Warehouses that keep goods on standing racks want the rack brought to the picker. They need a driverless jacking vehicle with a rotating plate. It drives under a rack, raises it, carries it through the aisles and turns beneath it while the rack keeps its heading, so that a full rack never swings into its neighbours. Codes on the floor mark the routes, and each rack has one under its middle.

The racks are 1 m square with a flat underside 340 mm above the floor, and their four corner legs stand 900 mm apart in the clear. Floors are dry concrete. People walk in the same aisles and sometimes step on a parked vehicle. The dock charges at 48 V and up to 30 A through two sprung brushes, one 52 mm above the other. Their middle is 179 mm above the floor and 11 mm right of centre, seen from behind.

About 200 vehicles a year are sold through dealers, who service them on site with hand tools and a hoist. It is a mid-priced product. The maker is a sheet-metal and machine shop. Its lathe turns up to 300 mm across, and any special tooling must pay for itself on this number.

| Need | Target or limit |
|---|---|
| Payload | 500 kg, its centre up to 90 mm off in any direction |
| Lift | 50 mm within 5 s; rack feet at least 15 mm clear |
| Plate | 120°/s, endless |
| Travel | 0.8 m/s; slopes to 2.5%; 3 mm floor joints, also from standstill |
| Stopping place | within 5 mm of a code |
| Turning | on the spot, between a rack's legs |
| Ground clearance | at least 25 mm |
| Own mass | at most 220 kg |
| Step on the deck | 1,000 N |
| Work between charges | 4 h, driving half the time |
| Safety | ISO 3691-4 |

# The design

## What the rack fixes

The rack's underside is at 340 mm. The lowered pads stand at 307 mm, so the vehicle enters with 33 mm to spare. At full lift they stand at 357 mm and the feet hang 17 mm clear.

The legs' inner corners lie on a circle of 900 × √2 = 1,273 mm. A shell of 1,000 × 690 mm with 130 mm corners sweeps 1,132 mm over its safety edges, which leaves 70 mm all round.

The payload weighs 4,905 N. With about 39 kg of lifted parts, the jack raises 5.3 kN. Laden, the vehicle weighs about 695 kg. A 2.5% slope asks 170 N and rolling about 75 N, so I rate the traction at 300 N.

## Three choices under a 300 mm deck

| Choice | Option | Verdict |
|---|---|---|
| Lift | One hollow screw in the centre | Chosen: it carries 5.3 kN straight down and leaves the middle open for code readers |
| | Scissors with 400 mm arms | At 60 mm of height the actuator needs 5.3 / 0.152 = 35 kN |
| | Four corner screws | Four nuts to keep in step, and a platform to carry the plate's bearing between them |
| Plate | Own bearing and gear on the screw's head | Chosen: height and heading are independent |
| | Plate fixed to the screw | Half a turn changes the height by 5 mm unless the nut follows exactly |
| Drive wheels | Two at mid-length on sprung arms, four casters | Chosen |
| | Two rigid wheels | In a 3 mm dip the casters hold the wheel off the floor |
| | Wheels on rocking beams | Grip grows with the load, but with half the weight on them each wheel's reducer carries 1.7 kN, plus 2.45 × 90 / 600 = 0.4 kN when the payload sits 90 mm to its side, and long beams must pass the jack |

## A screw with a camera inside

Two code readers, 56 mm square, stand back to back on a bridge inside the screw. One sees the floor and the other the rack. Hence a 135 mm bore and a 160 mm trapezoidal thread with 10 mm lead. The thinnest loaded wall, in the relief above the thread, is 6.7 mm; 5.3 kN stresses it to 1.8 MPa, and a payload 90 mm off adds about 4 MPa.

The lead angle is 1.2° and the friction angle at 0.1 is 5.7°, so the thread locks itself. The bronze nut turns in a 180 × 225 × 22 mm four-point bearing on an aluminium pedestal. Four 19.05 mm guide shafts keep the screw from turning. Their worst torque comes from the rotating plate's drive, which pushes against them: at its 300 N m peak each takes 300 / (4 × 0.196) = 383 N.

Rubber rings end the stroke. One millimetre further the screw's shoulder, or a circlip on its tail, meets the nut, so the motor's peak force stays out of the lift plate.

## A plate that turns without end

A crossed-roller bearing of 160 × 220 × 25 mm sits on the screw's head. Eight screws clamp its outer ring between the turntable and a 140-tooth gear. No cable crosses this joint, so it needs no stop.

Four rubber-faced pads stand on a 480 mm circle. The line between neighbouring pads lies 170 mm from the centre. With the load's centre 0.5 m above the pads, braking at 1 m/s² shifts it by 51 mm and the slope by 13 mm, so a load 90 mm off needs 90 + 51 + 13 = 154 mm. On a 280 mm circle the line would lie at 99 mm, and only a load up to 48 mm off could be braked like that, even on a level floor. At a friction of 0.6 the pads hold 0.6 × 4,905 × 0.24 = 706 N m against the drive's 300 N m peak. A skirt under the rim closes the gap that would open at full lift.

## Grip from springs

Each swing arm is pressed down by two springs of 1.9 N/mm, shortened by 77 mm: 146 N each. Their lever is 345 mm against the wheel's 210 mm, so the wheel gets 480 N, and about 590 N with the module's weight.

The arm's pivot lies 210 mm behind the axle and 70 mm above the floor. A forward pull therefore takes only a third of itself off the wheel. At a friction of 0.6 both wheels pull 590 N. Braking from forward travel adds load instead.

## Each axis: needed against given

| Axis | Needed | Given |
|---|---|---|
| Wheels | 15 N m each for 300 N | 1.27 × 30 × 0.92 = 35 N m; reducer 80 N m |
| Turn on the spot | about 138 N m to swing and roll laden casters | 295 N × 0.6 m = 177 N m |
| Lift | about 63 N m at the nut, load off centre | 2.39 × 10 × 4 × 0.91 = 87 N m |
| Plate | 122 N m to bring a full rack to 120°/s in 1.5 s | 1.27 × 20 × 7 × 0.9 = 160 N m |

At the plate's 300 N m peak its pinion pulls 1.8 kN; the reducer's bearings take 3 kN.

## Pieces for 200 vehicles

| Pieces | Material | Process |
|---|---|---|
| Base plate, webs, bulkheads, ties, lugs | S355 | laser, weld; jack's seat milled afterwards |
| Caster brackets, cable trays | S235 | laser, bend, weld |
| Shell wall, deck cover | 5052-H32 | laser; wall rolled and welded |
| Shell crown, rear panel | 5052-H32 | pressed |
| Pedestal, guide posts | 6061-T6 | turned |
| Turntable | 6061-T6 | routed, anodised |
| Lift screw; nut | 42CrMo4; phosphor bronze | turned |
| Gears; pinions | C45; 42CrMo4 | hobbed; pinions hardened |
| Swing arms; wheel hubs | S355; C45 | laser and bored; turned |
| Tyres | NBR | moulded onto the hubs |
| Contact block; bars | phenolic laminate; copper | milled; laser |

The lift gear is 270 mm over its teeth and fits the lathe. The slewing gear is 355 mm and does not, so it is machined off the lathe, in two holdings. Pedestal and guide posts stand on one face, milled after welding has pulled the frame about.

Bought in are the servos with brakes, reducers, large bearings, casters, battery, scanner, safety controller and connectors.

## Stopping, power and cables

A scanner looks out of a slot round the front. From the 0.9 m/s limit the laden vehicle stops in 0.09 + 0.41 = 0.5 m, inside a 0.7 m field. There is no scanner behind, so reverse is held to 0.08 m/s. On a level floor it then stops in 5.8 mm, and the rubber edge still gives 10.5 mm after it has signalled. Down a 2.5% slope only 590 − 170 = 420 N is sure to brake it, and the stop takes 7.3 mm. From 0.1 m/s it would take 10.8 mm there, more than the edge gives.

The battery is 48 V, 30 Ah, and charges through two nickel-plated copper bars in a rear pocket, placed to meet the dock's brushes. Cables run in two trays along the frame and a duct across it, with free loops to the swing arms and the lift plate. Apart from the two charging leads, the shell's own wiring ends in one socket.

## Assembly and service

1. Weld and machine the frame, then fit casters, readers and guides.
2. Build the jack on the bench, lower it into place on its two dowels and add the slewing ring.
3. Slide on the drive modules, then add springs, shelves and electrics.
4. Lower the wired shell, then fit hatch, edges, turntable, battery and deck cover.

The battery lifts out once cover and strap are off. With the cover off, the shell lifts off after its screws, one plug and two charging leads are undone. Four ears under the cover take slings.

## Check against the brief

| Target | Verdict |
|---|---|
| 500 kg, 90 mm off | to be tested: braking at 1 m/s² on the slope needs 154 of the 170 mm to the pads' line, if the load's centre is 0.5 m above the pads |
| 50 mm in 5 s | to be tested: 4 s at full speed, plus a slow last 3 mm |
| Feet 15 mm clear | to be tested: 17 mm on a level floor, before the load tilts the rack, bends the turntable or squashes the casters |
| 120°/s, endless | met: 129°/s at motor speed |
| 0.8 m/s | met: the motors allow 1.05 m/s |
| 2.5% slope | to be tested: 245 N of 590 N while rolling, but up to about 580 N if all four laden casters must first swing round |
| 3 mm joints | missed from standstill: two laden casters need about 1,020 N. It needs a run of about 0.2 m/s, still to be tested, and backs off to take it. Reverse is held to 0.08 m/s, too slow for that run, so a laden vehicle must cross joints forwards. Will the buyer accept that? If not, the wheels must go on rocking beams, with reducers for 2.1 kN and a way past the jack still to be worked out |
| Within 5 mm of a code | to be tested |
| Turning between legs | to be tested: 70 mm clear all round, but swinging and rolling the laden casters takes an estimated 138 of the 177 N m |
| Clearance 25 mm | met: 27.7 mm under the pedestal's screw heads, less about 1 mm as the laden casters squash |
| 220 kg | to be tested: 195 kg estimated |
| 1,000 N step | to be tested: the rib ahead of the turntable sees about 39 MPa (139 N m on 3,600 mm³); the rear is not worked out |
| 4 h of work | to be tested: 1,440 Wh / (100 + 150 W) = 5.8 h |
| ISO 3691-4 | missed in reverse with a rack: the rack is 1,000 mm wide but the rear edge only 718 mm, so it misses anybody behind the rack's legs. A rear safety scanner that covers the rack's width must be added before release; the rest is to be tested |
| Mid-range cost | not costed, nor are the press tools for crown and rear panel and the tyres' mould |

Three trade-offs remain. The pads stand far out because an emergency stop cannot be gentle, so the turntable carries them 130 mm beyond its bearing. How far it bends there has to be worked out. Only 170 − 154 = 16 mm are left over to the pads' line, so the assumed 0.5 m must be checked on the buyer's racks, and a stop on the spring brakes alone, which bite harder than 1 m/s², must be tested. Grip does not grow with the payload, so wet floors are out. And if the lift thread runs dry to a friction of 0.15, it asks 91 N m, just over the motor's continuous rating, for the 4 s of a stroke. A grease nipple in the bore is there to prevent that.

The model that follows has its wheels on sprung arms, not on rocking beams. Its release waits for the rear scanner and for the buyer's answer on the joints, since the beams would alter the frame.

design.py (build123d, millimetres) builds the pieces and their assembly, and ends with product, the parts list, where each made piece names the folder of its shop programs. Its other words: bodies: what moves as one, the first standing still; joins: how the copies of a body hold; joints: a tree, each at 0 in the pose drawn; stops: copies that meet at the end of a range; couples: gears, screws, belts and cables; rolls: how it runs on the floor; springs: their two ends; cables: drawn only; order: each copy with the way it comes from, and how far; show: about six seconds of the product at work; along: threaded on before the wire is fixed; carries: the load of its use; yearly: how many are made in a year; spec: the ratings, loads, sizes and flows of such a product; drives: what moves each axis; tools: tool points with their payload; tolerances: datums, sizes and fits that matter, by piece. Part 1 of 5:

FILE: design.py
"""Jacking AGV with a rotating plate: 500 kg, 50 mm of lift on a hollow screw. It drives along +y; the control panel is at the rear."""
from functools import cache
from math import acos, asin, atan2, cos, degrees, hypot, pi, radians, sin, sqrt, tan

from build123d import *


# ---------------------------------------------------------------- stock and standards
THIN, SKIN, WEB_T, SEAT_T, BASE_T, PLATE_T, ARM_T = 1.9, 3.04, 4.76, 6.35, 7.94, 9.53, 12.7  # sheet and plate gauges
PITCH = {3: 0.5, 4: 0.7, 5: 0.8, 6: 1, 8: 1.25, 10: 1.5, 12: 1.75}  # ISO 261 coarse
CLEAR = {3: 3.4, 4: 4.5, 5: 5.5, 6: 6.6, 8: 9, 10: 11}  # ISO 273 medium
SINK = 2.24  # ISO 10642 head, in diameters
CLINCH_HOLE, STANDOFF_HOLE = 5.4, 4.2  # M4 clinch nut, M3 clinch standoff
BUTTON_HOLE = 22.3  # IEC 60947-5-1
LEAD_IN, RUNNING, PILOT_PLAY, PRESS = 0.5, 0.04, 0.18, 0.06
NIP = 0.4  # gap under the turntable, so that its screws clamp the slewing bearing's outer ring
RECESS_PLAY, RECESS_LEAD_IN = 0.08, 0.3  # of the two recesses that centre plates on the big bearings: the middle of F8
FOOT_T = 2  # the mounting foot of a bought box

# ---------------------------------------------------------------- shell
LENGTH, WIDTH, DECK_Z = 1000, 690, 300
SKIRT_Z = 31  # ground clearance
CORNER_R, BOW_R = 130, 3500
BOW_FLAT = 3.2  # straight between two rolled radii
BEVEL_W, BEVEL_H, BEVEL_R = 17, 24, 8
SEAM = 0.2  # root gap of the wall's weld at the front
CORNER_X = WIDTH / 2 - CORNER_R
BOW_ANGLE = asin(CORNER_X / hypot(BOW_R - CORNER_R, BOW_FLAT)) - atan2(BOW_FLAT, BOW_R - CORNER_R)
BOW_Y = LENGTH / 2 - BOW_R
CORNER_Y = BOW_Y + (BOW_R - CORNER_R) * cos(BOW_ANGLE) - BOW_FLAT * sin(BOW_ANGLE)
WALL_TOP = DECK_Z - BEVEL_H
COVER_W, COVER_L, COVER_R, COVER_GAP = 596, 820, 8, 0.6
COVER_SCREW_X, COVER_SCREW_Y, SHELL_SCREW_X, SHELL_SCREW_Y, MID_SCREW_Y = 285, 396, 308, 384, 139
RIB_L, RIB_W, RIB_H, RIB_Y = 548, 50, 25, 311  # channel under the cover's free edge
COVER_SCREWS = [(x * COVER_SCREW_X, y * COVER_SCREW_Y) for y in (-1, 1) for x in (-1, 0, 1)] + [(x * COVER_SCREW_X, y * MID_SCREW_Y) for y in (-1, 1) for x in (-1, 1)]
SHELL_SCREWS = [(x * SHELL_SCREW_X, y) for x in (-1, 1) for y in (-SHELL_SCREW_Y, -MID_SCREW_Y, MID_SCREW_Y, SHELL_SCREW_Y)]
LAMP_Z, LAMP_H, LAMP_ANGLE, LAMP_SPAN, LAMP_CORNER, LENS_T, LENS_GAP = 225, 48, 40, 79, 6, 3, 0.3
LAMP_BRACKET_R, LAMP_BRACKET_W, LAMP_BRACKET_Z, LAMP_STANDOFF = 107, 78, 194, 6
LAMP_BOARD, LAMP_HOLE_X, LAMP_WINDOW = (76, 30), 33, (50, 32)
SLOT_Z, SLOT_H, SLOT_END, SLOT_BACK_Y = 159, 34, 34, 424  # the scanner's slot ends SLOT_END degrees short of the side at each front corner
SCANNER_W, SCANNER_H, SCANNER_CASE_H, SCANNER_HEAD, SCANNER_GAP = 80, 95, 50, 68, 3  # the smallest class of type 3 scanner; it scans 67 above its base
SCANNER_Y, SCANNER_Z, SCANNER_PITCH, SCANNER_FIX_X, SCANNER_FIX_Z = 450, 86, (60, 28), 28, 58
LOOM_Y, LOOM_Z, LOOM_BRACKET, LOOM_SCREW_X = 440, 260, (144, 66, 26), 61  # the shell's socket; its bracket's width, height and flange
SONAR_X, SONAR_Z, SIDE_SONAR_Y, SIDE_SONAR_Z, SONAR_D = 179, 259, 235, 243, 25
FRONT_STOP_X, FRONT_STOP_Z = 160, 225
CUP_D, CUP_RIM, CUP_DEPTH, CUP_WALL = 80, 88, 21, 2  # the front stop button's well leaves 23 round its head for a gloved hand
EDGE_Z, EDGE_H, EDGE_DEPTH, EDGE_END_Y, EDGE_CAP, CAP_PROUD = 42, 24, 14, 272, 18, 0.8
RAIL_STEM, RAIL_HEAD = (15, 1.6), (19, 1.4)  # the T-rail that the edge's lips hook behind: height and thickness
RAIL_T = RAIL_STEM[1] + RAIL_HEAD[1]
RAIL_SCREW_X, RAIL_SCREW_Y, RAIL_HOLE_Z, EDGE_LEAD_X, GROMMET_HOLE, GROMMET_D = 150, 325, 44.5, 100, 6, 8
EDGE_Y, EDGE_TOP = EDGE_END_Y + EDGE_CAP, EDGE_Z + EDGE_H / 2
EDGE_PLAY, CARRIER_LAP = 0.5, 14  # rail and lips are sunk in a notch of the wall, on a strip that laps behind it
EDGE_WALL, EDGE_SWITCH, EDGE_WEB, CAP_PLUG = 1.5, 1, 1, 4  # the edge signals when its chamber has closed by EDGE_SWITCH, and then gives 10.5 more

# ---------------------------------------------------------------- rear panel: x to the right, y up, from the middle of its floor
PANEL_Y, PANEL_Z = -478, 179
RECESS_W, RECESS_H, RECESS_R = 416, 126, 25
FLOOR_W, FLOOR_H, FLOOR_R, FLOOR_FILLET, PANEL_DEPTH = 404, 122, 22, 4, 20
MOUTH_W = 423
HATCH_X, HATCH_W, HATCH_H, HATCH_PITCH = -113, 116, 110, (102, 98)
HATCH_WINDOW = (84, 84)
FLAP_W, FLAP_H, FLAP_T, FLAP_PIN_Y, FLAP_PIN_Z = 70, 46, 10, -18, 5.2
FLAP_WALL, FLAP_WINDOW, FLAP_SCREWS = 1.5, (56, 30), [(-28, 18), (28, 18)]
FLAP_OPEN = 92  # its lower edge then meets the hatch
POCKET_X, POCKET_MOUTH, POCKET_BACK, POCKET_DEPTH = 11, 98, 82, 28
BLOCK_W, BLOCK_H, BLOCK_T, BOSS_W, BOSS_H, BACKING_T = 78, 92, 5, 58, 70, 5
BAR_W, BAR_H, BAR_T, BAR_SUNK, BAR_Y, BAR_SCREW_X = 58, 22, 4.76, 2, 26, 20
BAR_NUT_ROOM, M5_NUT, M5_THIN_NUT, CONICAL_WASHER, WIDE_WASHER = 11.5, 4.7, 2.5, (5.3, 11, 1.2), (5.3, 15, 1.2)  # DIN 6796 and DIN 9021
STOP_AT, START_AT, ANTENNA_AT = (92, 26), (92, -32), (159, 0)
LEGEND_D, ANTENNA_D, ANTENNA_H, ANTENNA_BASE = 60, 78, 17, 7

# ---------------------------------------------------------------- welded frame
BASE_Z, BASE_INSET = 40, 8.5  # top of the base plate; its edge stands just behind the safety edges' carriers, and backs them under a knock
UNDER_Z = BASE_Z - BASE_T
SEAT_Z, SEAT_D, SEAT_LANE = BASE_Z - 1.5, 250, 54  # one face under pedestal and guide posts, milled after welding
WEB_X, BULKHEAD_Y, TIE_Y = 140, 250, 420  # outer faces
FRAME_H, WEB_END_H, TIE_H, HALVING = 140, 118, 192, 0.5
WHEEL_NOTCH_X, WHEEL_NOTCH_Y, READER_HOLE, MOTOR_WINDOW = 228, 96, 80, (96, 92)
BULKHEAD_W, BULKHEAD_NOTCH, BULKHEAD_SILL, SWITCH_STEP = 584, 92, 14, (82, 110)
SLING_X, SLING_Z, SLING_HOLE = 248, 254, 25  # four lifting ears stand above the electrics, and take a hook or shackle with the deck cover off
EAR_TOP, EAR_W, EAR_R = 282, 50, 20  # with sling legs of 1 m or more, two ears bear twice the vehicle's weight at 110 MPa
CASTER_X, CASTER_Y, CASTER_H, CASTER_PITCH, CASTER_HOLE = 232, 343, 128, 70, 180
CASTER_WHEEL, CASTER_W, CASTER_TRAIL, CASTER_PLATE_T, CASTER_CROWN = 100, 56, 36, 8, 30
CASTER_LEG_X, CASTER_LEG_W, CASTER_BEND, BRACKET_T = 324, 90, 10, BASE_T  # the leg's inner face
BRACKET_TOP = CASTER_H + BRACKET_T
SLEW_WINDOW = (8, 92, 68)  # x of its middle, width, length: the slewing servo is changed through it
SHELF_POSTS, STRAP_POST_X, SHELF_POST_H = [(x, y) for x in (148, 282) for y in (-62, 62)], 146, 35  # y from the caster
SHELF_Z = BRACKET_TOP + SHELF_POST_H
SHELF_TOP = SHELF_Z + SKIN
SHELF_IN, SHELF_OUT, SHELF_NEAR, SHELF_FAR = 140, 292, 253, 414
DUCT_X, DUCT_W, DUCT_H = 168, 52, 26
CROSS_DUCT_L, CROSS_DUCT_W, CROSS_DUCT_H, CROSS_DUCT_Z = 240, 29, 14, 168
DECK_FRAME, DECK_OPENING, DECK_FRAME_R, BATTERY_GAP = (640, 828), (556, 764), 44, 314
DECK_FRAME_Z = DECK_Z - SKIN - WEB_T
DECK_POST_D, DECK_POST_X = 15.875, 302
SIDE_POSTS, FRONT_POSTS = [(x * DECK_POST_X, y * 215) for x in (-1, 1) for y in (-1, 1)], [(-100, 400), (100, 400)]
DECK_POSTS = SIDE_POSTS + FRONT_POSTS
CORNER_POSTS = [(x * DECK_POST_X, y * CASTER_Y) for x in (-1, 1) for y in (-1, 1)]  # these stand on the caster brackets

# ---------------------------------------------------------------- drive modules
WHEEL_D, WHEEL_W, TRACK, TYRE_T, RIM_T, WHEEL_WEB = 200, 50, 600, 12, 7, 8
AXLE_Z = WHEEL_D / 2
ARM_OUT = 250  # the arm's outer face, which carries the reducer
ARM_X = ARM_OUT - ARM_T / 2
PIVOT_Y, PIVOT_Z, SPRING_Y, HORN_Z, BUMP = -210, 70, 135, 150, 10  # a low pivot far behind the axle, so that pulling takes little load off the wheel
SWING = degrees(asin(BUMP / -PIVOT_Y))
ARM_BOSS_R, ARM_EYE_R, ARM_NECK, TOE_R = 57, 28, (18, 44), 8  # the neck's half height at the pivot and at the axle
PIN_D, PIN_HEAD, PIN_HEAD_H, END_PLAY = 20, 26, 3, 0.2
HUB_D, HUB_L, BUSH_D, BUSH_L, BUSH_FLANGE, BUSH_FLANGE_T = 34, 60, 24, 23, 28, 2
LUG_X = ARM_X - HUB_L / 2 - BUSH_FLANGE_T - END_PLAY  # outer face
PIN_WASHER_X = ARM_X + HUB_L / 2 + BUSH_FLANGE_T + END_PLAY
PIN_WASHER_T, SHIMS_T = 3, 2  # DIN 988 shims, 0.1 to 4 in all, are picked at assembly to leave END_PLAY
CLIP_X, CLIP_GROOVE, CLIP_GROOVE_W = PIN_WASHER_X + PIN_WASHER_T + SHIMS_T, 19, 1.3  # DIN 471 20 x 1.2
SEAT_L, SEAT_W, SPRING_OFFSET, SEAT_HOLE, SPRING_SUNK = 100, 46, 28, 17.5, 2
SPRING_WIRE, SPRING_D, SPRING_COILS, SPRING_FITTED, SPRING_FREE = 3.2, 36, 16, 90, 167
ROD_D, ROD_PLAIN, ROD_THREAD, TOMMY_Z, SPRING_CUP_T = 22.225, 134, 48, 24, 4
ROD_NECK_D, ROD_NECK = 12, 80  # the shoulder over the neck is the solid stop behind the horn's buffer
BUFFER_D, BUFFER_H = 25, 15
WHEEL_RATIO, HUB_PILOT, HUB_FLANGE, HUB_FLANGE_T, HUB_CIRCLE, HUB_OUT, HUB_BACK = 30, 80, 110, 8, 98, 40, 40
WHEEL_PILOT, WHEEL_CIRCLE = 31.5, 50
SERVO_60 = dict(side=60, pilot=50, circle=70, screw=5, shaft=14, reach=30, flange=7)
SERVO_80 = dict(side=80, pilot=70, circle=90, screw=6, shaft=19, reach=35, flange=10)

# ---------------------------------------------------------------- jack
BORE, STROKE, LEAD = 135, 50, 10
SCREW_D, THREAD_CLEAR, FLANK_PLAY = 160, 0.5, 0.3
SCREW_Z, THREAD_TOP, RELIEF_TOP, SCREW_PILOT = 120, 226, 238, 163
NUT_Z, OVERRUN = 158, 1  # the screw meets its nut this far beyond each end of the stroke, and so spares the lift plate the drive's peak force
TAIL_D, TAIL_Z, STOP_RING_GROOVE, STOP_RING_T = 145, 92, 141, 4  # DIN 471 145 x 4
STOP_RING_Z = NUT_Z - STROKE - OVERRUN - STOP_RING_T
NIPPLE_Z, NIPPLE_D, NIPPLE_L = 167.5, 6, 5.5  # in the bore, at the root of the thread's groove
FLANGE_Z, FLANGE_T, FLANGE_D, FLANGE_CIRCLE, SHOULDER_D = 250, 11, 198, 184, 174
LEDGE_D, LEDGE_T = 208, 7  # carries the slewing gear while the turntable is off
LIFT_PLATE_Z = FLANGE_Z - PLATE_T
NUT_BEARING, NUT_BEARING_Z, PROUD = (180, 225, 22), 174, 3  # each big bearing stands PROUD as the pilot of the plate on it
BEARING_SHIM = (213, 224.5, 0.5)  # peeled until the outer ring has 0 to 0.05 of play under the seated motor plate
NUT_FLANGE_Z = NUT_BEARING_Z + NUT_BEARING[2]
MOTOR_PLATE_Z = NUT_FLANGE_Z - PROUD
PEDESTAL_D, PEDESTAL_BORE, PEDESTAL_TOP, PEDESTAL_CIRCLE, CLAMP_CIRCLE = 247, 214, MOTOR_PLATE_Z, 231, 236
PEDESTAL_SCREWS, PEDESTAL_DOWELS, PEDESTAL_WINDOW = (45, 90, 135, 225, 270, 315), (67.5, 247.5), (96, 108)
NUT_FLANGE_D, NUT_FLANGE_T, NUT_SPIGOT, NUT_CIRCLE = 204, 16, 170, 192
ROUND_NUT_THREAD, ROUND_NUT_D, ROUND_NUT_H = (178, 2), 203, 14
LIFT_GEAR_Z = NUT_FLANGE_Z + NUT_FLANGE_T
LIFT_MODULE, LIFT_TEETH, LIFT_PINION, LIFT_RATIO, FACE, BACKLASH = 3, 88, 22, 10, 20, 0.15
LIFT_DRIVE_Y = LIFT_MODULE * (LIFT_TEETH + LIFT_PINION) / 2
OUTPUT = dict(body=80, pilot=60, circle=70, screw=6, collar=25, shaft=20, reach=38, key=6, hub=30, hole=34)  # of the lift's and the turntable's reducer
ELBOW_DROP, ELBOW_REACH = 94, 85  # right-angle reducer
COLLAR_H, KEY_L, KEY_Z = 4, 25, 8
CLAMP_Z, CLAMP_OUT, CLAMP_SEAT = 9.5, 3.8, 5  # the screw across each reducer's input collar
GUIDE_X, GUIDE_Y, GUIDE_D, GUIDE_SUNK = 105, 165, 19.05, 3  # 3/4 in ground shafting
POST_D, POST_BORE, POST_CIRCLE, RING_T = 52, 25.4, 40, 3
GUIDE_BUSH_L, GUIDE_FLANGE, GUIDE_FLANGE_T = 47.6, 31.75, 3.2  # 3/4 x 1 x 2 in flanged bush
POST_ROOM, LAND_BORE, LAND_T = 28, 20, 5  # the land under the bush is the upper stop
POST_TOP = LIFT_PLATE_Z - RING_T - GUIDE_FLANGE_T
LAND_Z = POST_TOP - GUIDE_BUSH_L - 1 - LAND_T
GUIDE_Z = LAND_Z - RING_T - STROKE
WASHER_D = 26
FLAG_X, FLAG_W, FLAG_Y, FLAG_SCREWS, FLAG_TIP_Z = 63, 26, 220, (150, 175), 165
SWITCH_X, SWITCH_Z, SWITCH_SCREWS, SENSE_GAP, SENSOR_L = 66, (FLAG_TIP_Z + 3, FLAG_TIP_Z + STROKE - 3), (112, 134), 2, 45
READER_T = WEB_T
READER_Z, READER_W, READER_H, READER_EARS, READER_LEG_Y, READER_FEET = 132, 56, 42, [(-18, 34), (18, -34)], 46, (17, 66)

# ---------------------------------------------------------------- turntable
TABLE_D, TABLE_TOP, TABLE_T, TABLE_GAP, TABLE_POSE = 550, 301, 15, 1.5, 30
TABLE_Z = TABLE_TOP - TABLE_T
RING_D, RING_GAP, RING_CAP, TABLE_CIRCLE = 185, 1.5, 2, 236
PAD_D, PAD_H, PAD_CIRCLE, FACING_T, FACING_HOLE = 32, 6, 480, 1.5, 14
RING_THREAD, RING_SCREW_Z = (154, 1.5), 4
SLEW_BEARING = (160, 220, 25)  # crossed rollers
SLEW_BEARING_Z = TABLE_Z + PROUD - SLEW_BEARING[2]
SLEW_LIP, SLEW_LIP_D, SLEW_HUB_D, SLEW_RIM_D, SLEW_WEB = 6, 204, 252, 326, 8
SLEW_GEAR_Z = SLEW_BEARING_Z - SLEW_LIP
SLEW_MODULE, SLEW_TEETH, SLEW_PINION, SLEW_RATIO = 2.5, 140, 20, 20
SLEW_DRIVE_Y = -SLEW_MODULE * (SLEW_TEETH + SLEW_PINION) / 2
SLEW_REDUCER_L, ZERO_R, ZERO_ANGLE, ZERO_HOLE = 90, 148, 240, 24
TABLE_SKIRT_D, TABLE_SKIRT_Z, TABLE_STEP, TABLE_SKIRT_SCREWS = 549, 245, 10, 6  # the skirt still reaches under the cover at full lift
TABLE_STEP_D = TABLE_SKIRT_D - 2 * SKIN - 0.2
SLEW_HUB_TOP = TABLE_Z - NIP

# ---------------------------------------------------------------- electrics
BATTERY, BATTERY_Y, TRAY_H, TRAY_SCREWS = (256, 128, 246.5), -345, 25, (200, 80)
STRAP_W, STRAP_Y, STRAP_LEG_X, STRAP_FOOT_X = 78, -365, 130.5, 153
STRAP_PAD, STRAP_PAD_X = (36, 72, 6), 104  # foam, squeezed 27%
MODULE, MODULE_PITCH, MODULE_FOOT = (17.5, 50, 45), 90, 4  # the three modules behind the flap
RELEASE_X, SOCKET_X, BREAKER_X = -128, -110, -92
SOCKET_POLES, SOCKET_PILOTS = [(-2.5, -6), (-2.5, 6)], [(5, -2.5), (5, 2.5)]  # the pilots key the charger's plug, which passes through the flap's window
PLUG_L, POWER_PLUG, SIGNAL_PLUG = 12, 11, 8


def plug_rows(names, columns, pitch, z, d=SIGNAL_PLUG, at=(0, 0)):
    """Plugs on top of a box, in rows of so many."""
    rows = -(-len(names) // columns)
    return {name: ((at[0] + pitch[0] * (k % columns - (columns - 1) / 2), at[1] + pitch[1] * (k // columns - (rows - 1) / 2), z), "+z", d) for k, name in enumerate(names)}


# Bought boxes: size, screws, and each plug's place on the case with the way it points and its size. Those on the shelves have a foot, and are screwed on from above.
EARS = [(0, -57), (0, 57)]
UNITS = {
    "Servo driver": ((26, 102, 50), EARS, {**plug_rows(("motor", "supply"), 1, (0, 20), 50, POWER_PLUG, (0, 34)), **plug_rows(("encoder", "monitor"), 2, (13, 0), 50, at=(0, 5)),
                                           **plug_rows(("STO in", "STO out", "CAN in", "CAN out"), 2, (13, 24), 50, at=(0, -28))}),
    "Contactor": ((40, 42, 44), [(0, -27), (0, 27)], {**plug_rows(("A1", "A2", "link"), 2, (20, 22), 44, POWER_PLUG), **plug_rows(("coil",), 1, (0, 0), 44, at=(10, 11))}),
    "Precharge relay": ((22, 42, 30), [(0, -27), (0, 27)], plug_rows(("load", "coil"), 1, (0, 22), 30)),
    "Fuse block": ((98, 44, 34), [(-55, 0), (55, 0)], plug_rows(("precharge", "plus", "steady", "socket", "return", "minus", *(f"way {k + 1}" for k in range(5)), "charge"), 6, (16, 24), 34, POWER_PLUG)),
    "Controller": ((146, 102, 44), [(x, y) for x in (-60, 60) for y in (-57, 57)], plug_rows(("battery", "drives", "reader 1", "reader 2", "gyro", "board", "antenna", "sonars", "scanner"), 3, (44, 30), 44)),
    "Safety controller": ((60, 102, 44), EARS, plug_rows(("brake 1", "brake 2", "brake 3", "brake 4", "contactor", "precharge", "STO", "release", "board", "shell", "supply", "monitor", "scanner", "pilot"), 3, (19, 20), 44)),
    "Speed monitor": ((46, 102, 44), EARS, plug_rows(("table", "left wheel", "right wheel", "bus"), 1, (0, 24), 44)),
    "Converter": ((46, 102, 32), EARS, plug_rows(("in", "safety", "board"), 1, (0, 32), 32, POWER_PLUG)),
    "Gyroscope": ((44, 52, 22), [(-14, -18), (14, 18)], plug_rows(("data",), 1, (0, 0), 22)),
    "Sounder": ((60, 60, 34), [(-24, -24), (24, 24)], plug_rows(("supply",), 1, (0, 0), 34)),
}
FLOOR_UNITS = ("Gyroscope", "Sounder")  # these are tapped, and screwed on from under the base plate
SHELL_PLUG, SOCKET_SHROUD, SOCKET_WALL, SOCKET_BACK = (98, 36, 32), 12, 2.5, 10
LATCH_W, LATCH_T, LATCH_BARB, LATCH_RAMP, LATCH_Z = 12, 1.5, 0.6, 3, 6  # the plug's two latches catch LATCH_Z from its face
SHELL_LEADS = plug_rows(("sonar 3", "lamp 3", "edge 2", "stop 2", "lamp 4", "sonar 4", "antenna", "edge 1", "lamp 1", "sonar 1", "sonar 2", "lamp 2", "stop 1", "start"), 7, (13, 16), SOCKET_BACK)
FRAME_LEADS = plug_rows(("antenna", "lamp 4", "lamp 3", "start", "sonars", "lamp 2", "lamp 1", "safety"), 4, (22, 16), SHELL_PLUG[2])
UNIT_Y = 317
DRIVERS_AT = [(169 + 29 * k, -UNIT_Y) for k in range(4)]
CONTACTORS_AT, PRECHARGE_AT, FUSES_AT = [(-224, -349), (-180, -349)], (-260, -349), (-214, -285)
CONTROLLER_AT, SAFETY_AT, CONVERTER_AT, MONITOR_AT, BOARD_AT = (-194, UNIT_Y), (122, UNIT_Y), (181, UNIT_Y), (240, UNIT_Y), (-20, 334)
GYRO_AT, SOUNDER_AT, SOUND_HOLE = (88, 340), (-88, 344), 40
BOARD, BOARD_T, BOARD_STANDOFF = (160, 96), 1.6, 10
BOARD_HOLES = [(x, y) for x in (-75, 0, 75) for y in (-43, 43)]
BOARD_PLUGS = {"supply": (64, 36), "relay": (40, 36), "charge": (16, 36), "sounder": (-16, 36), "lamp 3": (-40, 36), "lamp 4": (-62, 36), "controller": (-72, 0),
               "start": (62, -36), "top": (40, -36), "bottom": (18, -36), "zero": (-16, -36), "lamp 1": (-40, -36), "lamp 2": (-62, -36)}
CABLE_WINDOW = (176, 28)

LOW = (Align.CENTER, Align.CENTER, Align.MIN)
HIGH = (Align.CENTER, Align.CENTER, Align.MAX)
WAY = {"+x": (1, 0, 0), "-x": (-1, 0, 0), "+y": (0, 1, 0), "-y": (0, -1, 0), "+z": (0, 0, 1), "-z": (0, 0, -1)}
FLIP = Rot(180, 0, 0)
PANEL = Location(Plane((0, PANEL_Y, PANEL_Z), x_dir=(1, 0, 0), z_dir=(0, -1, 0)))


# ================================================================ sketches and features that several pieces share
def polar(r, angle):
    return r * cos(radians(angle)), r * sin(radians(angle))


def circle_of(d, count, start=0):
    return [polar(d / 2, start + 360 * k / count) for k in range(count)]


def corners(x, y):
    return [(i * x, j * y) for j in (-1, 1) for i in (-1, 1)]


def at_height(points, z):
    return [Pos(x, y, z) for x, y in points]


def on_end(x, z, end=-1):
    """A place on the bowed rear (-1) or front (1) face: z points out of the shell, y up."""
    out = Vector(x / BOW_R, end * sqrt(1 - (x / BOW_R) ** 2), 0)
    return Location(Plane(Vector(0, end * BOW_Y, z) + out * BOW_R, x_dir=(-out.Y, out.X, 0), z_dir=out))


def on_side(side, y, z):
    return Location(Plane((side * WIDTH / 2, y, z), x_dir=(0, side, 0), z_dir=(side, 0, 0)))


def radial(d, angle, z):
    """A place on a round rim, with z pointing outward."""
    return Location(Plane((*polar(d / 2, angle), z), x_dir=(0, 0, 1), z_dir=(*polar(1, angle), 0)))


def end_line(inset, from_y):
    """The shell's plan round the front end, from the right side to the left, inset from its outer face."""
    r, s, c = CORNER_R - inset, sin(BOW_ANGLE), cos(BOW_ANGLE)
    right = [(CORNER_X + r, from_y), (CORNER_X + r, CORNER_Y), (CORNER_X + r * cos(pi / 4), CORNER_Y + r * sin(pi / 4)), (CORNER_X + r * s, CORNER_Y + r * c), ((BOW_R - inset) * s, BOW_Y + (BOW_R - inset) * c)]
    left = [(-x, y) for x, y in right[::-1]]
    with BuildLine() as line:
        Line(*right[:2])
        ThreePointArc(*right[1:4])
        Line(*right[3:])
        ThreePointArc(right[4], (0, LENGTH / 2 - inset), left[0])
        Line(*left[:2])
        ThreePointArc(*left[1:4])
        Line(*left[3:])
    return line.wire()


@cache
def plan(inset, z=0):
    front = end_line(inset, 0)
    with BuildSketch(Plane.XY.offset(z)) as outline:
        with BuildLine():
            add(front)
            mirror(front, Plane.XZ)
        make_face()
    return outline.sketch


def strip(points, t, r, plane):
    """Section of a bent strip. The points run along one face, and the metal lies to their left; r is the inner radius of each bend."""
    p = [Vector(*q) for q in points]
    left = [(b - a).normalized().rotate(Axis.Z, 90) for a, b in zip(p, p[1:])]
    other = [q + (m + n) * (t / (1 + m.dot(n))) for q, m, n in zip(p, left[:1] + left, left + left[-1:])]
    with BuildSketch(plane) as section:
        Polygon(*p, *other[::-1], align=None)
        for k in range(1, len(p) - 1):
            inner, outer = (other[k], p[k]) if left[k - 1].cross(left[k]).Z > 0 else (p[k], other[k])
            fillet(section.vertices().sort_by_distance(inner)[0], r)
            fillet(section.vertices().sort_by_distance(outer)[0], r + t)
    return section.sketch


def half_section(*points):
    """A turned piece's half section through (diameter, z) or (diameter, z, chamfer)."""
    with BuildSketch(Plane.XZ) as section:
        Polygon(*[(p[0] / 2, p[1]) for p in points], align=None)
        for p in points:
            if len(p) > 2:
                chamfer(section.vertices().sort_by_distance((p[0] / 2, p[1], 0))[0], p[2])
    return section.sketch


def teeth(module, count, z):
    """Outline of an involute spur gear, 20 degrees, with a tooth on +x."""
    pitch_r = module * count / 2
    base_r, tip_r, root_r = pitch_r * cos(radians(20)), pitch_r + module, pitch_r - 1.25 * module
    involute = lambda r: tan(acos(min(base_r / r, 1))) - acos(min(base_r / r, 1))
    half = lambda r: degrees((pi * module / 2 - BACKLASH) / (2 * pitch_r) + involute(pitch_r) - involute(r))
    foot_r = max(base_r, root_r)
    with BuildLine() as tooth:
        for way in (-1, 1):
            ThreePointArc(*[polar(r, way * half(r)) for r in (foot_r, (foot_r + tip_r) / 2, tip_r)])
            if foot_r > root_r:
                Line(polar(root_r, way * half(foot_r)), polar(foot_r, way * half(foot_r)))
        Line(polar(tip_r, -half(tip_r)), polar(tip_r, half(tip_r)))
        Line(polar(root_r, half(foot_r)), polar(root_r, 360 / count - half(foot_r)))
    return Face(Wire([Pos(0, 0, z) * Rot(0, 0, 360 * k / count) * edge for k in range(count) for edge in tooth.edges()]))


def hole(d, depth):
    """A hole from each current place down its z."""
    Cylinder(d / 2, depth, align=HIGH, mode=Mode.SUBTRACT)


def tapped(d, depth):
    """A blind thread, with its core hole three pitches deeper."""
    hole(d, depth)
    hole(d - PITCH[d], depth + 3 * PITCH[d])


def countersunk(d, depth):
    hole(CLEAR[d], depth)
    Cone(CLEAR[d] / 2, SINK * d / 2, (SINK * d - CLEAR[d]) / 2, align=HIGH, mode=Mode.SUBTRACT)


def round_holes(points, d):
    with Locations(*points):
        Circle(d / 2, mode=Mode.SUBTRACT)


def window(at, w, h, r):
    with Locations(at):
        RectangleRounded(w, h, r, mode=Mode.SUBTRACT)


def link(a, ra, b, rb):
    """Two circles and what lies between their tangents."""
    towards = degrees(atan2(b[1] - a[1], b[0] - a[0]))
    spread = degrees(acos((ra - rb) / hypot(b[0] - a[0], b[1] - a[1])))
    Polygon(*[Vector(*c) + Vector(*polar(r, towards + way * spread)) for c, r, way in ((a, ra, 1), (a, ra, -1), (b, rb, -1), (b, rb, 1))], align=None)
    for c, r in ((a, ra), (b, rb)):
        with Locations(c):
            Circle(r)


# ================================================================ shell: aluminium, TIG welded, filled and painted
CORNERS = [Pos(i * CORNER_X, j * CORNER_Y, 0) * Rot(0, 0, degrees(atan2(j * sin(radians(LAMP_ANGLE)), i * cos(radians(LAMP_ANGLE))))) for i, j in corners(1, 1)]
SONARS = [on_end(-SONAR_X, SONAR_Z), on_end(SONAR_X, SONAR_Z), on_side(-1, SIDE_SONAR_Y, SIDE_SONAR_Z), on_side(1, SIDE_SONAR_Y, SIDE_SONAR_Z)]
FRONT_STOP = on_end(FRONT_STOP_X, FRONT_STOP_Z, 1)
ENDS = [Rot(0, 0, 180), Rot(0, 0, 0)]
SUNK = Pos(0, 0, -SKIN)  # from the shell's face to the face of an edge's carrier
RAIL_SCREWS = [on_side(s, RAIL_SCREW_Y, RAIL_HOLE_Z) * SUNK for s in (-1, 1)] + [on_end(s * RAIL_SCREW_X, RAIL_HOLE_Z, 1) * SUNK for s in (-1, 1)]
EDGE_LEAD = on_end(EDGE_LEAD_X, RAIL_HOLE_Z, 1) * SUNK
LOOM_SCREWS = [(s * LOOM_SCREW_X, 0) for s in (-1, 1)]


@cache
def corner_window(span, height, z, gap=0):
    """What a round-cornered window takes out of a rolled corner, span degrees about +x."""
    turn = span / 2 - degrees((LAMP_CORNER + gap) / CORNER_R)
    with BuildPart() as room:
        with BuildSketch(Plane.XZ.rotated((0, 0, -turn))):
            with Locations((CORNER_R, z)):
                Rectangle(20, height - 2 * gap)
        revolve(axis=Axis.Z, revolution_arc=2 * turn)
        for way in (-1, 1):
            with BuildSketch(Plane((*polar(CORNER_R, way * turn), z), x_dir=(*polar(1, way * turn + 90), 0), z_dir=(*polar(1, way * turn), 0))):
                RectangleRounded(2 * LAMP_CORNER + 0.02, height - 2 * gap, LAMP_CORNER)
            extrude(amount=8, both=True)
    return room.part


def make_shell_wall():
    """One strip, rolled at the corners and the bowed ends, and welded at the front."""
    with BuildPart() as wall:
        extrude(plan(0, SKIRT_Z), WALL_TOP - SKIRT_Z, dir=(0, 0, 1))
        extrude(plan(SKIN, SKIRT_Z), WALL_TOP - SKIRT_Z, dir=(0, 0, 1), mode=Mode.SUBTRACT)
        with Locations((0, LENGTH / 2, 0)):
            Box(SEAM, 20, DECK_Z, align=LOW, mode=Mode.SUBTRACT)
        with Locations(*CORNERS):
            add(corner_window(LAMP_SPAN, LAMP_H, LAMP_Z), mode=Mode.SUBTRACT)
        # the scanner's slot
        with Locations(*[Pos(s * CORNER_X, CORNER_Y, 0) * Rot(0, 0, 90 - s * (90 - SLOT_END - 20)) for s in (-1, 1)]):
            add(corner_window(40, SLOT_H, SLOT_Z), mode=Mode.SUBTRACT)
        with Locations((0, LENGTH / 2, SLOT_Z)):
            Box(2 * (CORNER_X + CORNER_R / 2), 80, SLOT_H, mode=Mode.SUBTRACT)
        with BuildSketch(Plane(PANEL)):
            RectangleRounded(RECESS_W, RECESS_H, RECESS_R)
        extrude(amount=30, mode=Mode.SUBTRACT)
        with Locations(*[end * Pos(0, EDGE_Y, EDGE_TOP + EDGE_PLAY) for end in ENDS]):  # the notches that the safety edges fill
            Box(LENGTH, LENGTH, EDGE_TOP, align=(Align.CENTER, Align.MIN, Align.MAX), mode=Mode.SUBTRACT)
        for places, d in ((SONARS, BUTTON_HOLE), ([FRONT_STOP], CUP_D + 0.5)):
            with Locations(*[at * Pos(0, 0, 1) for at in places]):
                hole(d, 6)
    return wall.part


def make_edge_carrier():
    """A rolled strip, stitch welded behind the wall's notch. It sinks the rail flush, so that all of the edge that stands out can give way.."""
    high = EDGE_TOP + CARRIER_LAP - SKIRT_Z
    with BuildPart() as carrier:
        extrude(plan(SKIN, SKIRT_Z), high, dir=(0, 0, 1))
        extrude(plan(2 * SKIN, SKIRT_Z), high, dir=(0, 0, 1), mode=Mode.SUBTRACT)
        split(bisect_by=Plane.XZ.offset(CARRIER_LAP - EDGE_Y), keep=Keep.BOTTOM)
        for places, d in ((RAIL_SCREWS, CLINCH_HOLE), ([EDGE_LEAD], GROMMET_HOLE)):
            with Locations(*[at * Pos(0, 0, 1) for at in places]):
                hole(d, 6)
    return carrier.part


def crown_form(under):
    """The solid below the crown's outer face (0) or its inner face (SKIN), carried on below the rim."""
    slope = BEVEL_W / BEVEL_H
    inset = under * hypot(1, slope)
    with BuildPart() as form:
        extrude(plan(inset - 12 * slope, WALL_TOP - 20), BEVEL_H + 20 - under, dir=(0, 0, 1))
        top = form.faces().sort_by(Axis.Z)[-1]
        chamfer(top.edges(), (BEVEL_H + 12 - under) * slope, BEVEL_H + 12 - under, reference=top)
        fillet(form.faces().sort_by(Axis.Z)[-1].edges(), BEVEL_R - under)
    return form.part


def make_shell_crown():
    """The pressed top rim, with the opening for the deck cover."""
    with BuildPart() as crown:
        add(crown_form(0))
        add(crown_form(SKIN), mode=Mode.SUBTRACT)
        split(bisect_by=Plane.XY.offset(WALL_TOP))
        with BuildSketch(Plane.XY.offset(DECK_Z)):
            RectangleRounded(COVER_W + 2 * COVER_GAP, COVER_L + 2 * COVER_GAP, COVER_R + COVER_GAP)
        extrude(amount=-SKIN, mode=Mode.SUBTRACT)
        with Locations(*at_height(SHELL_SCREWS, DECK_Z)):
            countersunk(4, SKIN)
    return crown.part


def make_deck_cover():
    with BuildPart() as cover:
        with BuildSketch():
            RectangleRounded(COVER_W, COVER_L, COVER_R)
            Circle(TABLE_D / 2 + TABLE_GAP, mode=Mode.SUBTRACT)
        extrude(amount=SKIN)
        with Locations(*at_height(COVER_SCREWS, SKIN)):
            countersunk(4, SKIN)
    return cover.part


def make_cover_rib():
    """Welded under the cover ahead of the turntable, where people step.."""
    half = RIB_W / 2 - SKIN
    with BuildPart() as rib:
        extrude(strip([(half, 0), (half, SKIN - RIB_H), (-half, SKIN - RIB_H), (-half, 0)], SKIN, SKIN, Plane.YZ), RIB_L / 2, both=True)
    return rib.part


def panel_form(grow, depth=PANEL_DEPTH):
    """The room in the rear recess (0), or that room with the panel's metal round it (THIN)."""
    flare_x, flare_y = (MOUTH_W - FLOOR_W) / 2 / PANEL_DEPTH, (RECESS_H - FLOOR_H) / 2 / PANEL_DEPTH
    with BuildPart() as form:
        for z in (-grow, depth):
            with BuildSketch(Plane.XY.offset(z)):
                RectangleRounded(FLOOR_W + 2 * (z * flare_x + grow * hypot(1, flare_x)), FLOOR_H + 2 * (z * flare_y + grow * hypot(1, flare_y)), FLOOR_R + grow + z * (RECESS_R - FLOOR_R) / PANEL_DEPTH)
        loft(ruled=True)
        fillet(form.faces().sort_by(Axis.Z)[0].edges(), FLOOR_FILLET + grow)
    return form.part


HATCH_SCREWS = [(HATCH_X + x, y) for x, y in corners(HATCH_PITCH[0] / 2, HATCH_PITCH[1] / 2)]
PANEL_HOLES = [(STOP_AT, BUTTON_HOLE), (START_AT, BUTTON_HOLE), (ANTENNA_AT, 12.5), *[(at, CLINCH_HOLE) for at in HATCH_SCREWS]]
PANEL_WINDOWS = [((HATCH_X, 0), *HATCH_WINDOW, 6), ((POCKET_X, 0), POCKET_MOUTH, POCKET_MOUTH, 2)]


def make_rear_panel():
    """A pressed tray behind the wall's opening; its rim is trimmed to the bow."""
    with BuildPart() as panel:
        add(panel_form(THIN))
        add(panel_form(0), mode=Mode.SUBTRACT)
        with BuildSketch(Plane.XZ):
            with Locations((0, BOW_Y + PANEL_Y)):
                Circle(BOW_R - SKIN)
        extrude(amount=RECESS_H, both=True, mode=Mode.INTERSECT)
        with BuildSketch():
            for at, d in PANEL_HOLES:
                with Locations(at):
                    Circle(d / 2)
            for at, w, h, r in PANEL_WINDOWS:
                with Locations(at):
                    RectangleRounded(w, h, r)
        extrude(amount=-THIN, mode=Mode.SUBTRACT)
    return panel.part


def make_charging_pocket():
    """A folded box whose sides flare to guide the charger's brushes. z = 0 is its floor."""
    depth, back, mouth = POCKET_DEPTH - THIN, POCKET_BACK / 2, POCKET_MOUTH / 2
    flat = back - THIN - 0.6
    with BuildPart() as pocket:
        extrude(strip([(mouth, depth), (back, 0), (-back, 0), (-mouth, depth)], THIN, THIN, Plane.XZ), mouth - THIN - 0.6, both=True)
        extrude(strip([(mouth, depth), (mouth, 0), (-mouth, 0), (-mouth, depth)], THIN, THIN, Plane.YZ), flat, both=True)
        for side in (-1, 1):
            with BuildSketch(Plane.XZ.offset(side * (mouth + THIN / 2))):
                Polygon((-flat, 3), (flat, 3), (mouth + 1, depth), (-mouth - 1, depth), align=None)
            extrude(amount=THIN / 2, both=True)
        with BuildSketch():
            RectangleRounded(BOSS_W + 0.6, BOSS_H + 0.6, 4)
        extrude(amount=-THIN, mode=Mode.SUBTRACT)
    return pocket.part


BAR_SCREWS = corners(BAR_SCREW_X, BAR_Y)


def make_contact_block():
    with BuildPart() as block:
        with BuildSketch():
            RectangleRounded(BLOCK_W, BLOCK_H, 2)
        extrude(amount=BLOCK_T)
        with BuildSketch():  # a boss fills the window in the pocket's floor, so that the backing bears on it
            RectangleRounded(BOSS_W, BOSS_H, 4)
        extrude(amount=-THIN)
        with BuildSketch(Plane.XY.offset(BLOCK_T)):
            with Locations((0, -BAR_Y), (0, BAR_Y)):
                RectangleRounded(BAR_W + 0.4, BAR_H + 0.4, 2.2)
        extrude(amount=-BAR_SUNK, mode=Mode.SUBTRACT)
        with Locations(*at_height(BAR_SCREWS, BLOCK_T)):  # room for the nuts that clamp the screws to the bars
            hole(BAR_NUT_ROOM, BLOCK_T + THIN)
    return block.part


def make_contact_backing():
    with BuildPart() as backing:
        with BuildSketch():
            RectangleRounded(BLOCK_W - 4, BLOCK_H - 4, 4)
            round_holes(BAR_SCREWS, CLEAR[5])
        extrude(amount=BACKING_T)
    return backing.part


def make_contact_bar():
    with BuildPart() as bar:
        with BuildSketch():
            RectangleRounded(BAR_W, BAR_H, 2)
        extrude(amount=BAR_T)
        with Locations((-BAR_SCREW_X, 0, BAR_T), (BAR_SCREW_X, 0, BAR_T)):
            countersunk(5, BAR_T)
    return bar.part


def make_service_hatch():
    with BuildPart() as hatch:
        with BuildSketch():
            RectangleRounded(HATCH_W, HATCH_H, 5)
            round_holes(corners(HATCH_PITCH[0] / 2, HATCH_PITCH[1] / 2), CLEAR[4])
            round_holes(FLAP_SCREWS, CLEAR[3])
            window((0, -1), *FLAP_WINDOW, 3)
        extrude(amount=THIN)
    return hatch.part


FLAP_PINS = Pos(0, FLAP_PIN_Y, FLAP_PIN_Z) * Rot(0, 90, 0)


def make_flap_frame():
    """The fixed part of the sprung cover over the main switch, the manual charging socket and the brake release. Its spring is left out"""
    top, foot, high = FLAP_H / 2 - FLAP_WALL - 0.2, FLAP_PIN_Y - 2.6, FLAP_T - FLAP_WALL
    with BuildPart() as frame:
        with BuildSketch(Plane.YZ):
            Polygon((foot, 0), (top, 0), (top, high), (FLAP_PIN_Y, high), (foot, high - 2.6), align=None)
        extrude(amount=FLAP_W / 2 - FLAP_WALL - 0.2, both=True)
        with BuildSketch():
            with Locations((0, -1)):
                RectangleRounded(*FLAP_WINDOW, 3)
        extrude(amount=FLAP_T, mode=Mode.SUBTRACT)
        for side in (-1, 1):
            with Locations(FLAP_PINS * Pos(0, 0, side * (FLAP_W / 2 - 3))):
                Cylinder(1.25, 6)
        with Locations(*[Pos(x, y, 0) * FLIP for x, y in FLAP_SCREWS]):
            hole(3, 6)
    return frame.part


def make_flap():
    with BuildPart() as flap:
        with BuildSketch(Plane.YZ) as side:
            Polygon((-FLAP_H / 2, 0.2), (FLAP_H / 2, 0.2), (FLAP_H / 2, FLAP_T), (-FLAP_H / 2, FLAP_T), align=None)
            fillet(side.vertices().sort_by_distance((-FLAP_H / 2, 0, 0))[0], FLAP_PIN_Z - 0.2)
            fillet(side.vertices().sort_by_distance((FLAP_H / 2, FLAP_T, 0))[0], 1)
        extrude(amount=FLAP_W / 2, both=True)
        with Locations((0, -FLAP_WALL, 0)):
            Box(FLAP_W - 2 * FLAP_WALL, FLAP_H, FLAP_T - FLAP_WALL, align=LOW, mode=Mode.SUBTRACT)
        with Locations(FLAP_PINS):
            Cylinder(1.3, FLAP_W, mode=Mode.SUBTRACT)
    return flap.part


def scanner_notch():
    """Open to the rear: the shell is lowered over the scanner's head."""
    with BuildSketch() as notch:
        with Locations((0, SCANNER_Y - SCANNER_W / 2)):
            SlotCenterToCenter(SCANNER_W, SCANNER_HEAD + 2 * SCANNER_GAP, rotation=90)
    return notch.sketch


def make_slot_roof():
    """Roof and back of the scanner's slot.."""
    roof, floor, back = SLOT_Z + SLOT_H / 2, SLOT_Z - SLOT_H / 2 - SKIN, SLOT_BACK_Y + SKIN
    half = CORNER_X + sqrt((CORNER_R - SKIN) ** 2 - (back + SKIN + 2 - CORNER_Y) ** 2)
    with BuildPart() as plate:
        extrude(strip([(back, floor), (back, roof), (LENGTH / 2, roof)], SKIN, SKIN, Plane.YZ), half, both=True)
        extrude(plan(SKIN), DECK_Z, dir=(0, 0, 1), mode=Mode.INTERSECT)
        extrude(scanner_notch(), DECK_Z, dir=(0, 0, 1), mode=Mode.SUBTRACT)
    return plate.part


def make_slot_floor():
    with BuildPart() as plate:
        with BuildSketch():
            add(plan(SKIN))
            with Locations((0, SLOT_BACK_Y + SKIN + 50)):
                Rectangle(WIDTH, 100, mode=Mode.INTERSECT)
            add(scanner_notch(), mode=Mode.SUBTRACT)
        extrude(amount=SKIN)
    return plate.part


def make_socket_bracket():
    """Welded under the crown, ahead of the deck frame, so that the socket and the whole loom lift off with the shell.."""
    (wide, high, flange), top = LOOM_BRACKET, DECK_Z - SKIN
    with BuildPart() as bracket:
        extrude(strip([(LOOM_Y + flange, top), (LOOM_Y, top), (LOOM_Y, top - high)], SKIN, SKIN, Plane.YZ), wide / 2, both=True)
        with BuildSketch(Plane.XZ.offset(-LOOM_Y)):
            with Locations((0, LOOM_Z)):
                RectangleRounded(SHELL_PLUG[0] + 1, SHELL_PLUG[1] + 1, 4)
                with Locations(*LOOM_SCREWS):
                    Circle(CLINCH_HOLE / 2)
        extrude(amount=-SKIN, mode=Mode.SUBTRACT)
    return bracket.part


def make_lamp_lens():
    """Opal acrylic, heat-formed to the corner. It stands flush on its window's lower edge, and an elastic adhesive fills the gap round it."""
    with BuildPart() as lens:
        Cylinder(CORNER_R, 2 * LAMP_H, rotation=(0, 0, 180))
        Cylinder(CORNER_R - LENS_T, 2 * LAMP_H, rotation=(0, 0, 180), mode=Mode.SUBTRACT)
        add(corner_window(LAMP_SPAN, LAMP_H, 0, LENS_GAP), mode=Mode.INTERSECT)
    return lens.part


def make_lamp_bracket():
    """A channel behind the window."""
    top = 2 * (LAMP_Z - LAMP_BRACKET_Z)
    with BuildPart() as bracket:
        extrude(strip([(CORNER_R, top), (LAMP_BRACKET_R, top), (LAMP_BRACKET_R, 0), (CORNER_R, 0)], THIN, THIN, Plane.XZ), LAMP_BRACKET_W / 2, both=True)
        Cylinder(CORNER_R - SKIN, 200, rotation=(0, 0, 180), mode=Mode.INTERSECT)
        with BuildSketch(Plane.YZ.offset(LAMP_BRACKET_R)):
            with Locations(*[(s * LAMP_HOLE_X, LAMP_Z - LAMP_BRACKET_Z) for s in (-1, 1)]):
                Circle(STANDOFF_HOLE / 2)
            with Locations((0, LAMP_Z - LAMP_BRACKET_Z)):
                RectangleRounded(*LAMP_WINDOW, 3)
        extrude(amount=THIN, mode=Mode.SUBTRACT)
    return bracket.part

def make_stop_well():
    """Sinks the front stop button behind the bumper's line, but leaves its stroke proud for a palm. z = 0 is the shell's face."""
    with BuildPart() as well:
        revolve(half_section((BUTTON_HOLE, -CUP_DEPTH - CUP_WALL), (CUP_D, -CUP_DEPTH - CUP_WALL, LEAD_IN), (CUP_D, 0), (CUP_RIM, 0), (CUP_RIM, 1.5, LEAD_IN), (CUP_D - 2 * CUP_WALL, 1.5, LEAD_IN), (CUP_D - 2 * CUP_WALL, -CUP_DEPTH), (BUTTON_HOLE, -CUP_DEPTH)), Axis.Z)
    return well.part


def rail_section(play=0):
    """x points out from the shell's face; the rail stands on the carrier behind it."""
    (stem_h, stem_t), (head_h, head_t) = RAIL_STEM, RAIL_HEAD
    half = [(0, stem_h / 2 + play), (stem_t, stem_h / 2 + play), (stem_t, head_h / 2 + play), (stem_t + head_t + play, head_h / 2 + play)]
    return [(x - SKIN, side * y) for side in (-1, 1) for x, y in half[::-side]]


def along_edge(start):
    return Plane.XZ.offset(-start).shift_origin((WIDTH / 2, start, 0))


def make_bumper_rail():
    with BuildPart() as rail:
        with BuildSketch(along_edge(EDGE_Y + 1)) as section:
            Polygon(*rail_section(), align=None)
        sweep(section.sketch, end_line(0, EDGE_Y + 1))
        with Locations(*[Pos(0, 0, -EDGE_Z) * at * Pos(0, 0, RAIL_T) for at in RAIL_SCREWS]):
            countersunk(4, RAIL_T + 1)
        with Locations(Pos(0, 0, -EDGE_Z) * EDGE_LEAD * Pos(0, 0, RAIL_T + 1)):
            hole(GROMMET_D + 0.5, RAIL_T + 2)
    return rail.part


def edge_outline(grow=0):
    """The rubber profile: x points out of the shell."""
    with BuildSketch() as outline:
        Polygon((0, -EDGE_H / 2 - grow), (EDGE_DEPTH + grow, -EDGE_H / 3 - grow), (EDGE_DEPTH + grow, EDGE_H / 3 + grow), (0, EDGE_H / 2 + grow), align=None)
        fillet(outline.vertices().group_by(Axis.X)[-1], 5 + grow)
    return outline.sketch


def edge_hollow(start, end):
    """The room inside the profile's wall, between two distances from the shell's face."""
    with BuildSketch() as room:
        add(edge_outline(-EDGE_WALL))
        with Locations(((start + end) / 2, 0)):
            Rectangle(end - start, EDGE_H, mode=Mode.INTERSECT)
    return room.sketch


EDGE_WEB_X = EDGE_DEPTH - EDGE_WALL - EDGE_SWITCH - EDGE_WEB


def make_safety_edge():
    with BuildPart() as edge:
        with BuildSketch(along_edge(EDGE_Y)) as section:
            add(edge_outline())
            Rectangle(SKIN, EDGE_H, align=(Align.MAX, Align.CENTER))  # the foot, its slot for the rail, the room for the overtravel, and the switching chamber in the nose
            Polygon(*rail_section(0.1), align=None, mode=Mode.SUBTRACT)
            add(edge_hollow(0, EDGE_WEB_X), mode=Mode.SUBTRACT)
            add(edge_hollow(EDGE_WEB_X + EDGE_WEB, EDGE_DEPTH), mode=Mode.SUBTRACT)
        sweep(section.sketch, end_line(0, EDGE_Y))
    return edge.part


def make_edge_cap():
    """Its plug is glued into the edge's end; y = 0 is the face against the edge."""
    with BuildPart() as cap:
        with BuildSketch(Plane.XZ):
            add(edge_outline(CAP_PROUD))
        extrude(amount=EDGE_CAP)
        with BuildSketch(Plane.XZ):
            add(edge_hollow(1, EDGE_WEB_X))
        extrude(amount=-CAP_PLUG)
    return cap.part


# ================================================================ frame: S355, MIG welded in a jig
CASTERS = corners(CASTER_X, CASTER_Y)
GUIDES = corners(GUIDE_X, GUIDE_Y)
POST_SCREWS = [(x + u, y + v) for x, y in GUIDES for u, v in circle_of(POST_CIRCLE, 3, 90)]
RODS = [(s * ARM_X + k * SPRING_OFFSET, SPRING_Y) for s in (-1, 1) for k in (-1, 1)]
BUFFERS = [(s * ARM_X, SPRING_Y) for s in (-1, 1)]
TRAY_HOLES = [(x, BATTERY_Y + y) for x, y in corners(TRAY_SCREWS[0] / 2, TRAY_SCREWS[1] / 2)]


def unit_screws(name, *places):
    return [(x + u, y + v) for x, y in places for u, v in UNITS[name][1]]


FLOOR_UNIT_SCREWS = unit_screws("Gyroscope", GYRO_AT) + unit_screws("Sounder", SOUNDER_AT)


def make_base_plate():
    with BuildPart() as base:
        with BuildSketch():
            add(plan(BASE_INSET))
            Circle(READER_HOLE / 2, mode=Mode.SUBTRACT)
            for s in (-1, 1):
                window((s * (WHEEL_NOTCH_X + 100), 0), 200, 2 * WHEEL_NOTCH_Y, 15)
                window((0, s * (TIE_Y + 37)), 360, 34, 15)
            window((0, BATTERY_Y), TRAY_SCREWS[0] - 40, TRAY_SCREWS[1], 15)
            window((SLEW_WINDOW[0], SLEW_DRIVE_Y), *SLEW_WINDOW[1:], 6)
            round_holes(CASTERS, CASTER_HOLE)
            round_holes([SOUNDER_AT], SOUND_HOLE)
            round_holes([polar(PEDESTAL_CIRCLE / 2, a) for a in PEDESTAL_SCREWS], CLEAR[8])
            round_holes(POST_SCREWS + DECK_POSTS + RODS, CLEAR[6])
            round_holes(FLOOR_UNIT_SCREWS, CLEAR[4])
            round_holes([polar(PEDESTAL_CIRCLE / 2, a) for a in PEDESTAL_DOWELS], 8)
            for points, thread in ((BUFFERS, 6), (corners(*READER_FEET), 5), (TRAY_HOLES, 4)):
                round_holes(points, thread)
        extrude(amount=BASE_T)
        with BuildSketch(Plane.XY.offset(BASE_T)) as seat:
            Circle(SEAT_D / 2)
            for x, y in GUIDES[:2]:
                SlotCenterPoint((0, 0), (x, y), SEAT_LANE)
        extrude(seat.sketch, SEAT_Z - BASE_Z, dir=(0, 0, 1), mode=Mode.SUBTRACT)
    return base.part


def make_frame_web():
    """Runs the frame's length; x here is the vehicle's y. It is halved into the bulkheads."""
    step = BULKHEAD_Y + 4
    with BuildPart() as web:
        with BuildSketch():
            Polygon((-TIE_Y, 0), (TIE_Y, 0), (TIE_Y, WEB_END_H), (step, WEB_END_H), (step - 30, FRAME_H), (30 - step, FRAME_H), (-step, WEB_END_H), (-TIE_Y, WEB_END_H), align=None)
            window((0, AXLE_Z - BASE_Z), *MOTOR_WINDOW, 10)
            for s in (-1, 1):
                window((s * 92, 96), 50, 40, 10)
                window((s * 200, 94), 44, 60, 10)
                with Locations((s * (BULKHEAD_Y - WEB_T / 2), FRAME_H)):
                    Rectangle(WEB_T + HALVING, FRAME_H, mode=Mode.SUBTRACT)
            round_holes([(PIVOT_Y, PIVOT_Z - BASE_Z)], PIN_D)
        extrude(amount=WEB_T)
    return web.part


def make_bulkhead():
    """Each has two lifting ears. The rear one carries the swing arms' bump stops, the front one the limit switches."""
    root, top = 2 * SLING_X - BULKHEAD_W / 2, EAR_TOP - BASE_Z
    right = [(BULKHEAD_W / 2, 0), (BULKHEAD_W / 2, FRAME_H), (SLING_X + EAR_W / 2, top), (SLING_X - EAR_W / 2, top), (root, FRAME_H)]
    with BuildPart() as bulkhead:
        with BuildSketch() as outline:
            Polygon(*right, *[(-x, y) for x, y in right[::-1]], align=None)
            fillet(outline.vertices().group_by(Axis.Y)[-1], EAR_R)
            fillet([v for v in outline.vertices() if abs(abs(v.X) - root) < 0.01], 8)
            window((0, BULKHEAD_SILL + FRAME_H / 2), BULKHEAD_NOTCH, FRAME_H, 8)
            window((SWITCH_STEP[0] / 2, SWITCH_STEP[1] + FRAME_H / 2), SWITCH_STEP[0], FRAME_H, 5)
            for s in (-1, 1):
                window((s * 108, 92), 30, 56, 10)
                window((s * 214, 46), 108, 48, 12)
                with Locations((s * (WEB_X - WEB_T / 2), 0)):
                    Rectangle(WEB_T + HALVING, FRAME_H, mode=Mode.SUBTRACT)
            round_holes([(SWITCH_X, z - BASE_Z) for z in SWITCH_SCREWS], 5)
            round_holes([(s * ARM_X, HORN_Z - BASE_Z) for s in (-1, 1)], 6)
            round_holes([(s * SLING_X, SLING_Z - BASE_Z) for s in (-1, 1)], SLING_HOLE)
        extrude(amount=WEB_T)
    return bulkhead.part


MODULE_SCREWS = [(x, PANEL_Z + s * MODULE_PITCH / 2) for x in (RELEASE_X, SOCKET_X, BREAKER_X) for s in (-1, 1)]
SCANNER_FIXINGS, SCANNER_SCREWS = [(s * SCANNER_FIX_X, SCANNER_FIX_Z) for s in (-1, 1)], corners(SCANNER_PITCH[0] / 2, SCANNER_PITCH[1] / 2)


def make_end_tie():
    """The rear one carries the three modules behind the flap, the front one the scanner."""
    with BuildPart() as tie:
        with BuildSketch() as outline:
            Rectangle(2 * (WEB_X - WEB_T), TIE_H, align=(Align.CENTER, Align.MIN))
            fillet(outline.vertices().group_by(Axis.Y)[-1], 10)
            window((0, TIE_H / 2 + 5), 150, TIE_H - 50, 15)
            round_holes([(x, z - BASE_Z) for x, z in MODULE_SCREWS], 4)
            round_holes([(x, z - BASE_Z) for x, z in SCANNER_FIXINGS], 5)
        extrude(amount=WEB_T)
    return tie.part


def make_scanner_bracket():
    """Holds the scanner in the front tie's window, so that it keeps its aim when the shell comes off."""
    with BuildPart() as bracket:
        extrude(strip([(SCANNER_Y + SCANNER_PITCH[1], SCANNER_Z), (TIE_Y, SCANNER_Z), (TIE_Y, SCANNER_FIX_Z - 10)], SKIN, SKIN, Plane.YZ), SCANNER_W / 2, both=True)
        with Locations(*[(x, SCANNER_Y + y, SCANNER_Z) for x, y in SCANNER_SCREWS]):
            hole(CLEAR[5], SKIN)
        with Locations(*[Pos(x, TIE_Y, z) * Rot(90, 0, 0) for x, z in SCANNER_FIXINGS]):
            hole(CLEAR[5], SKIN)
    return bracket.part
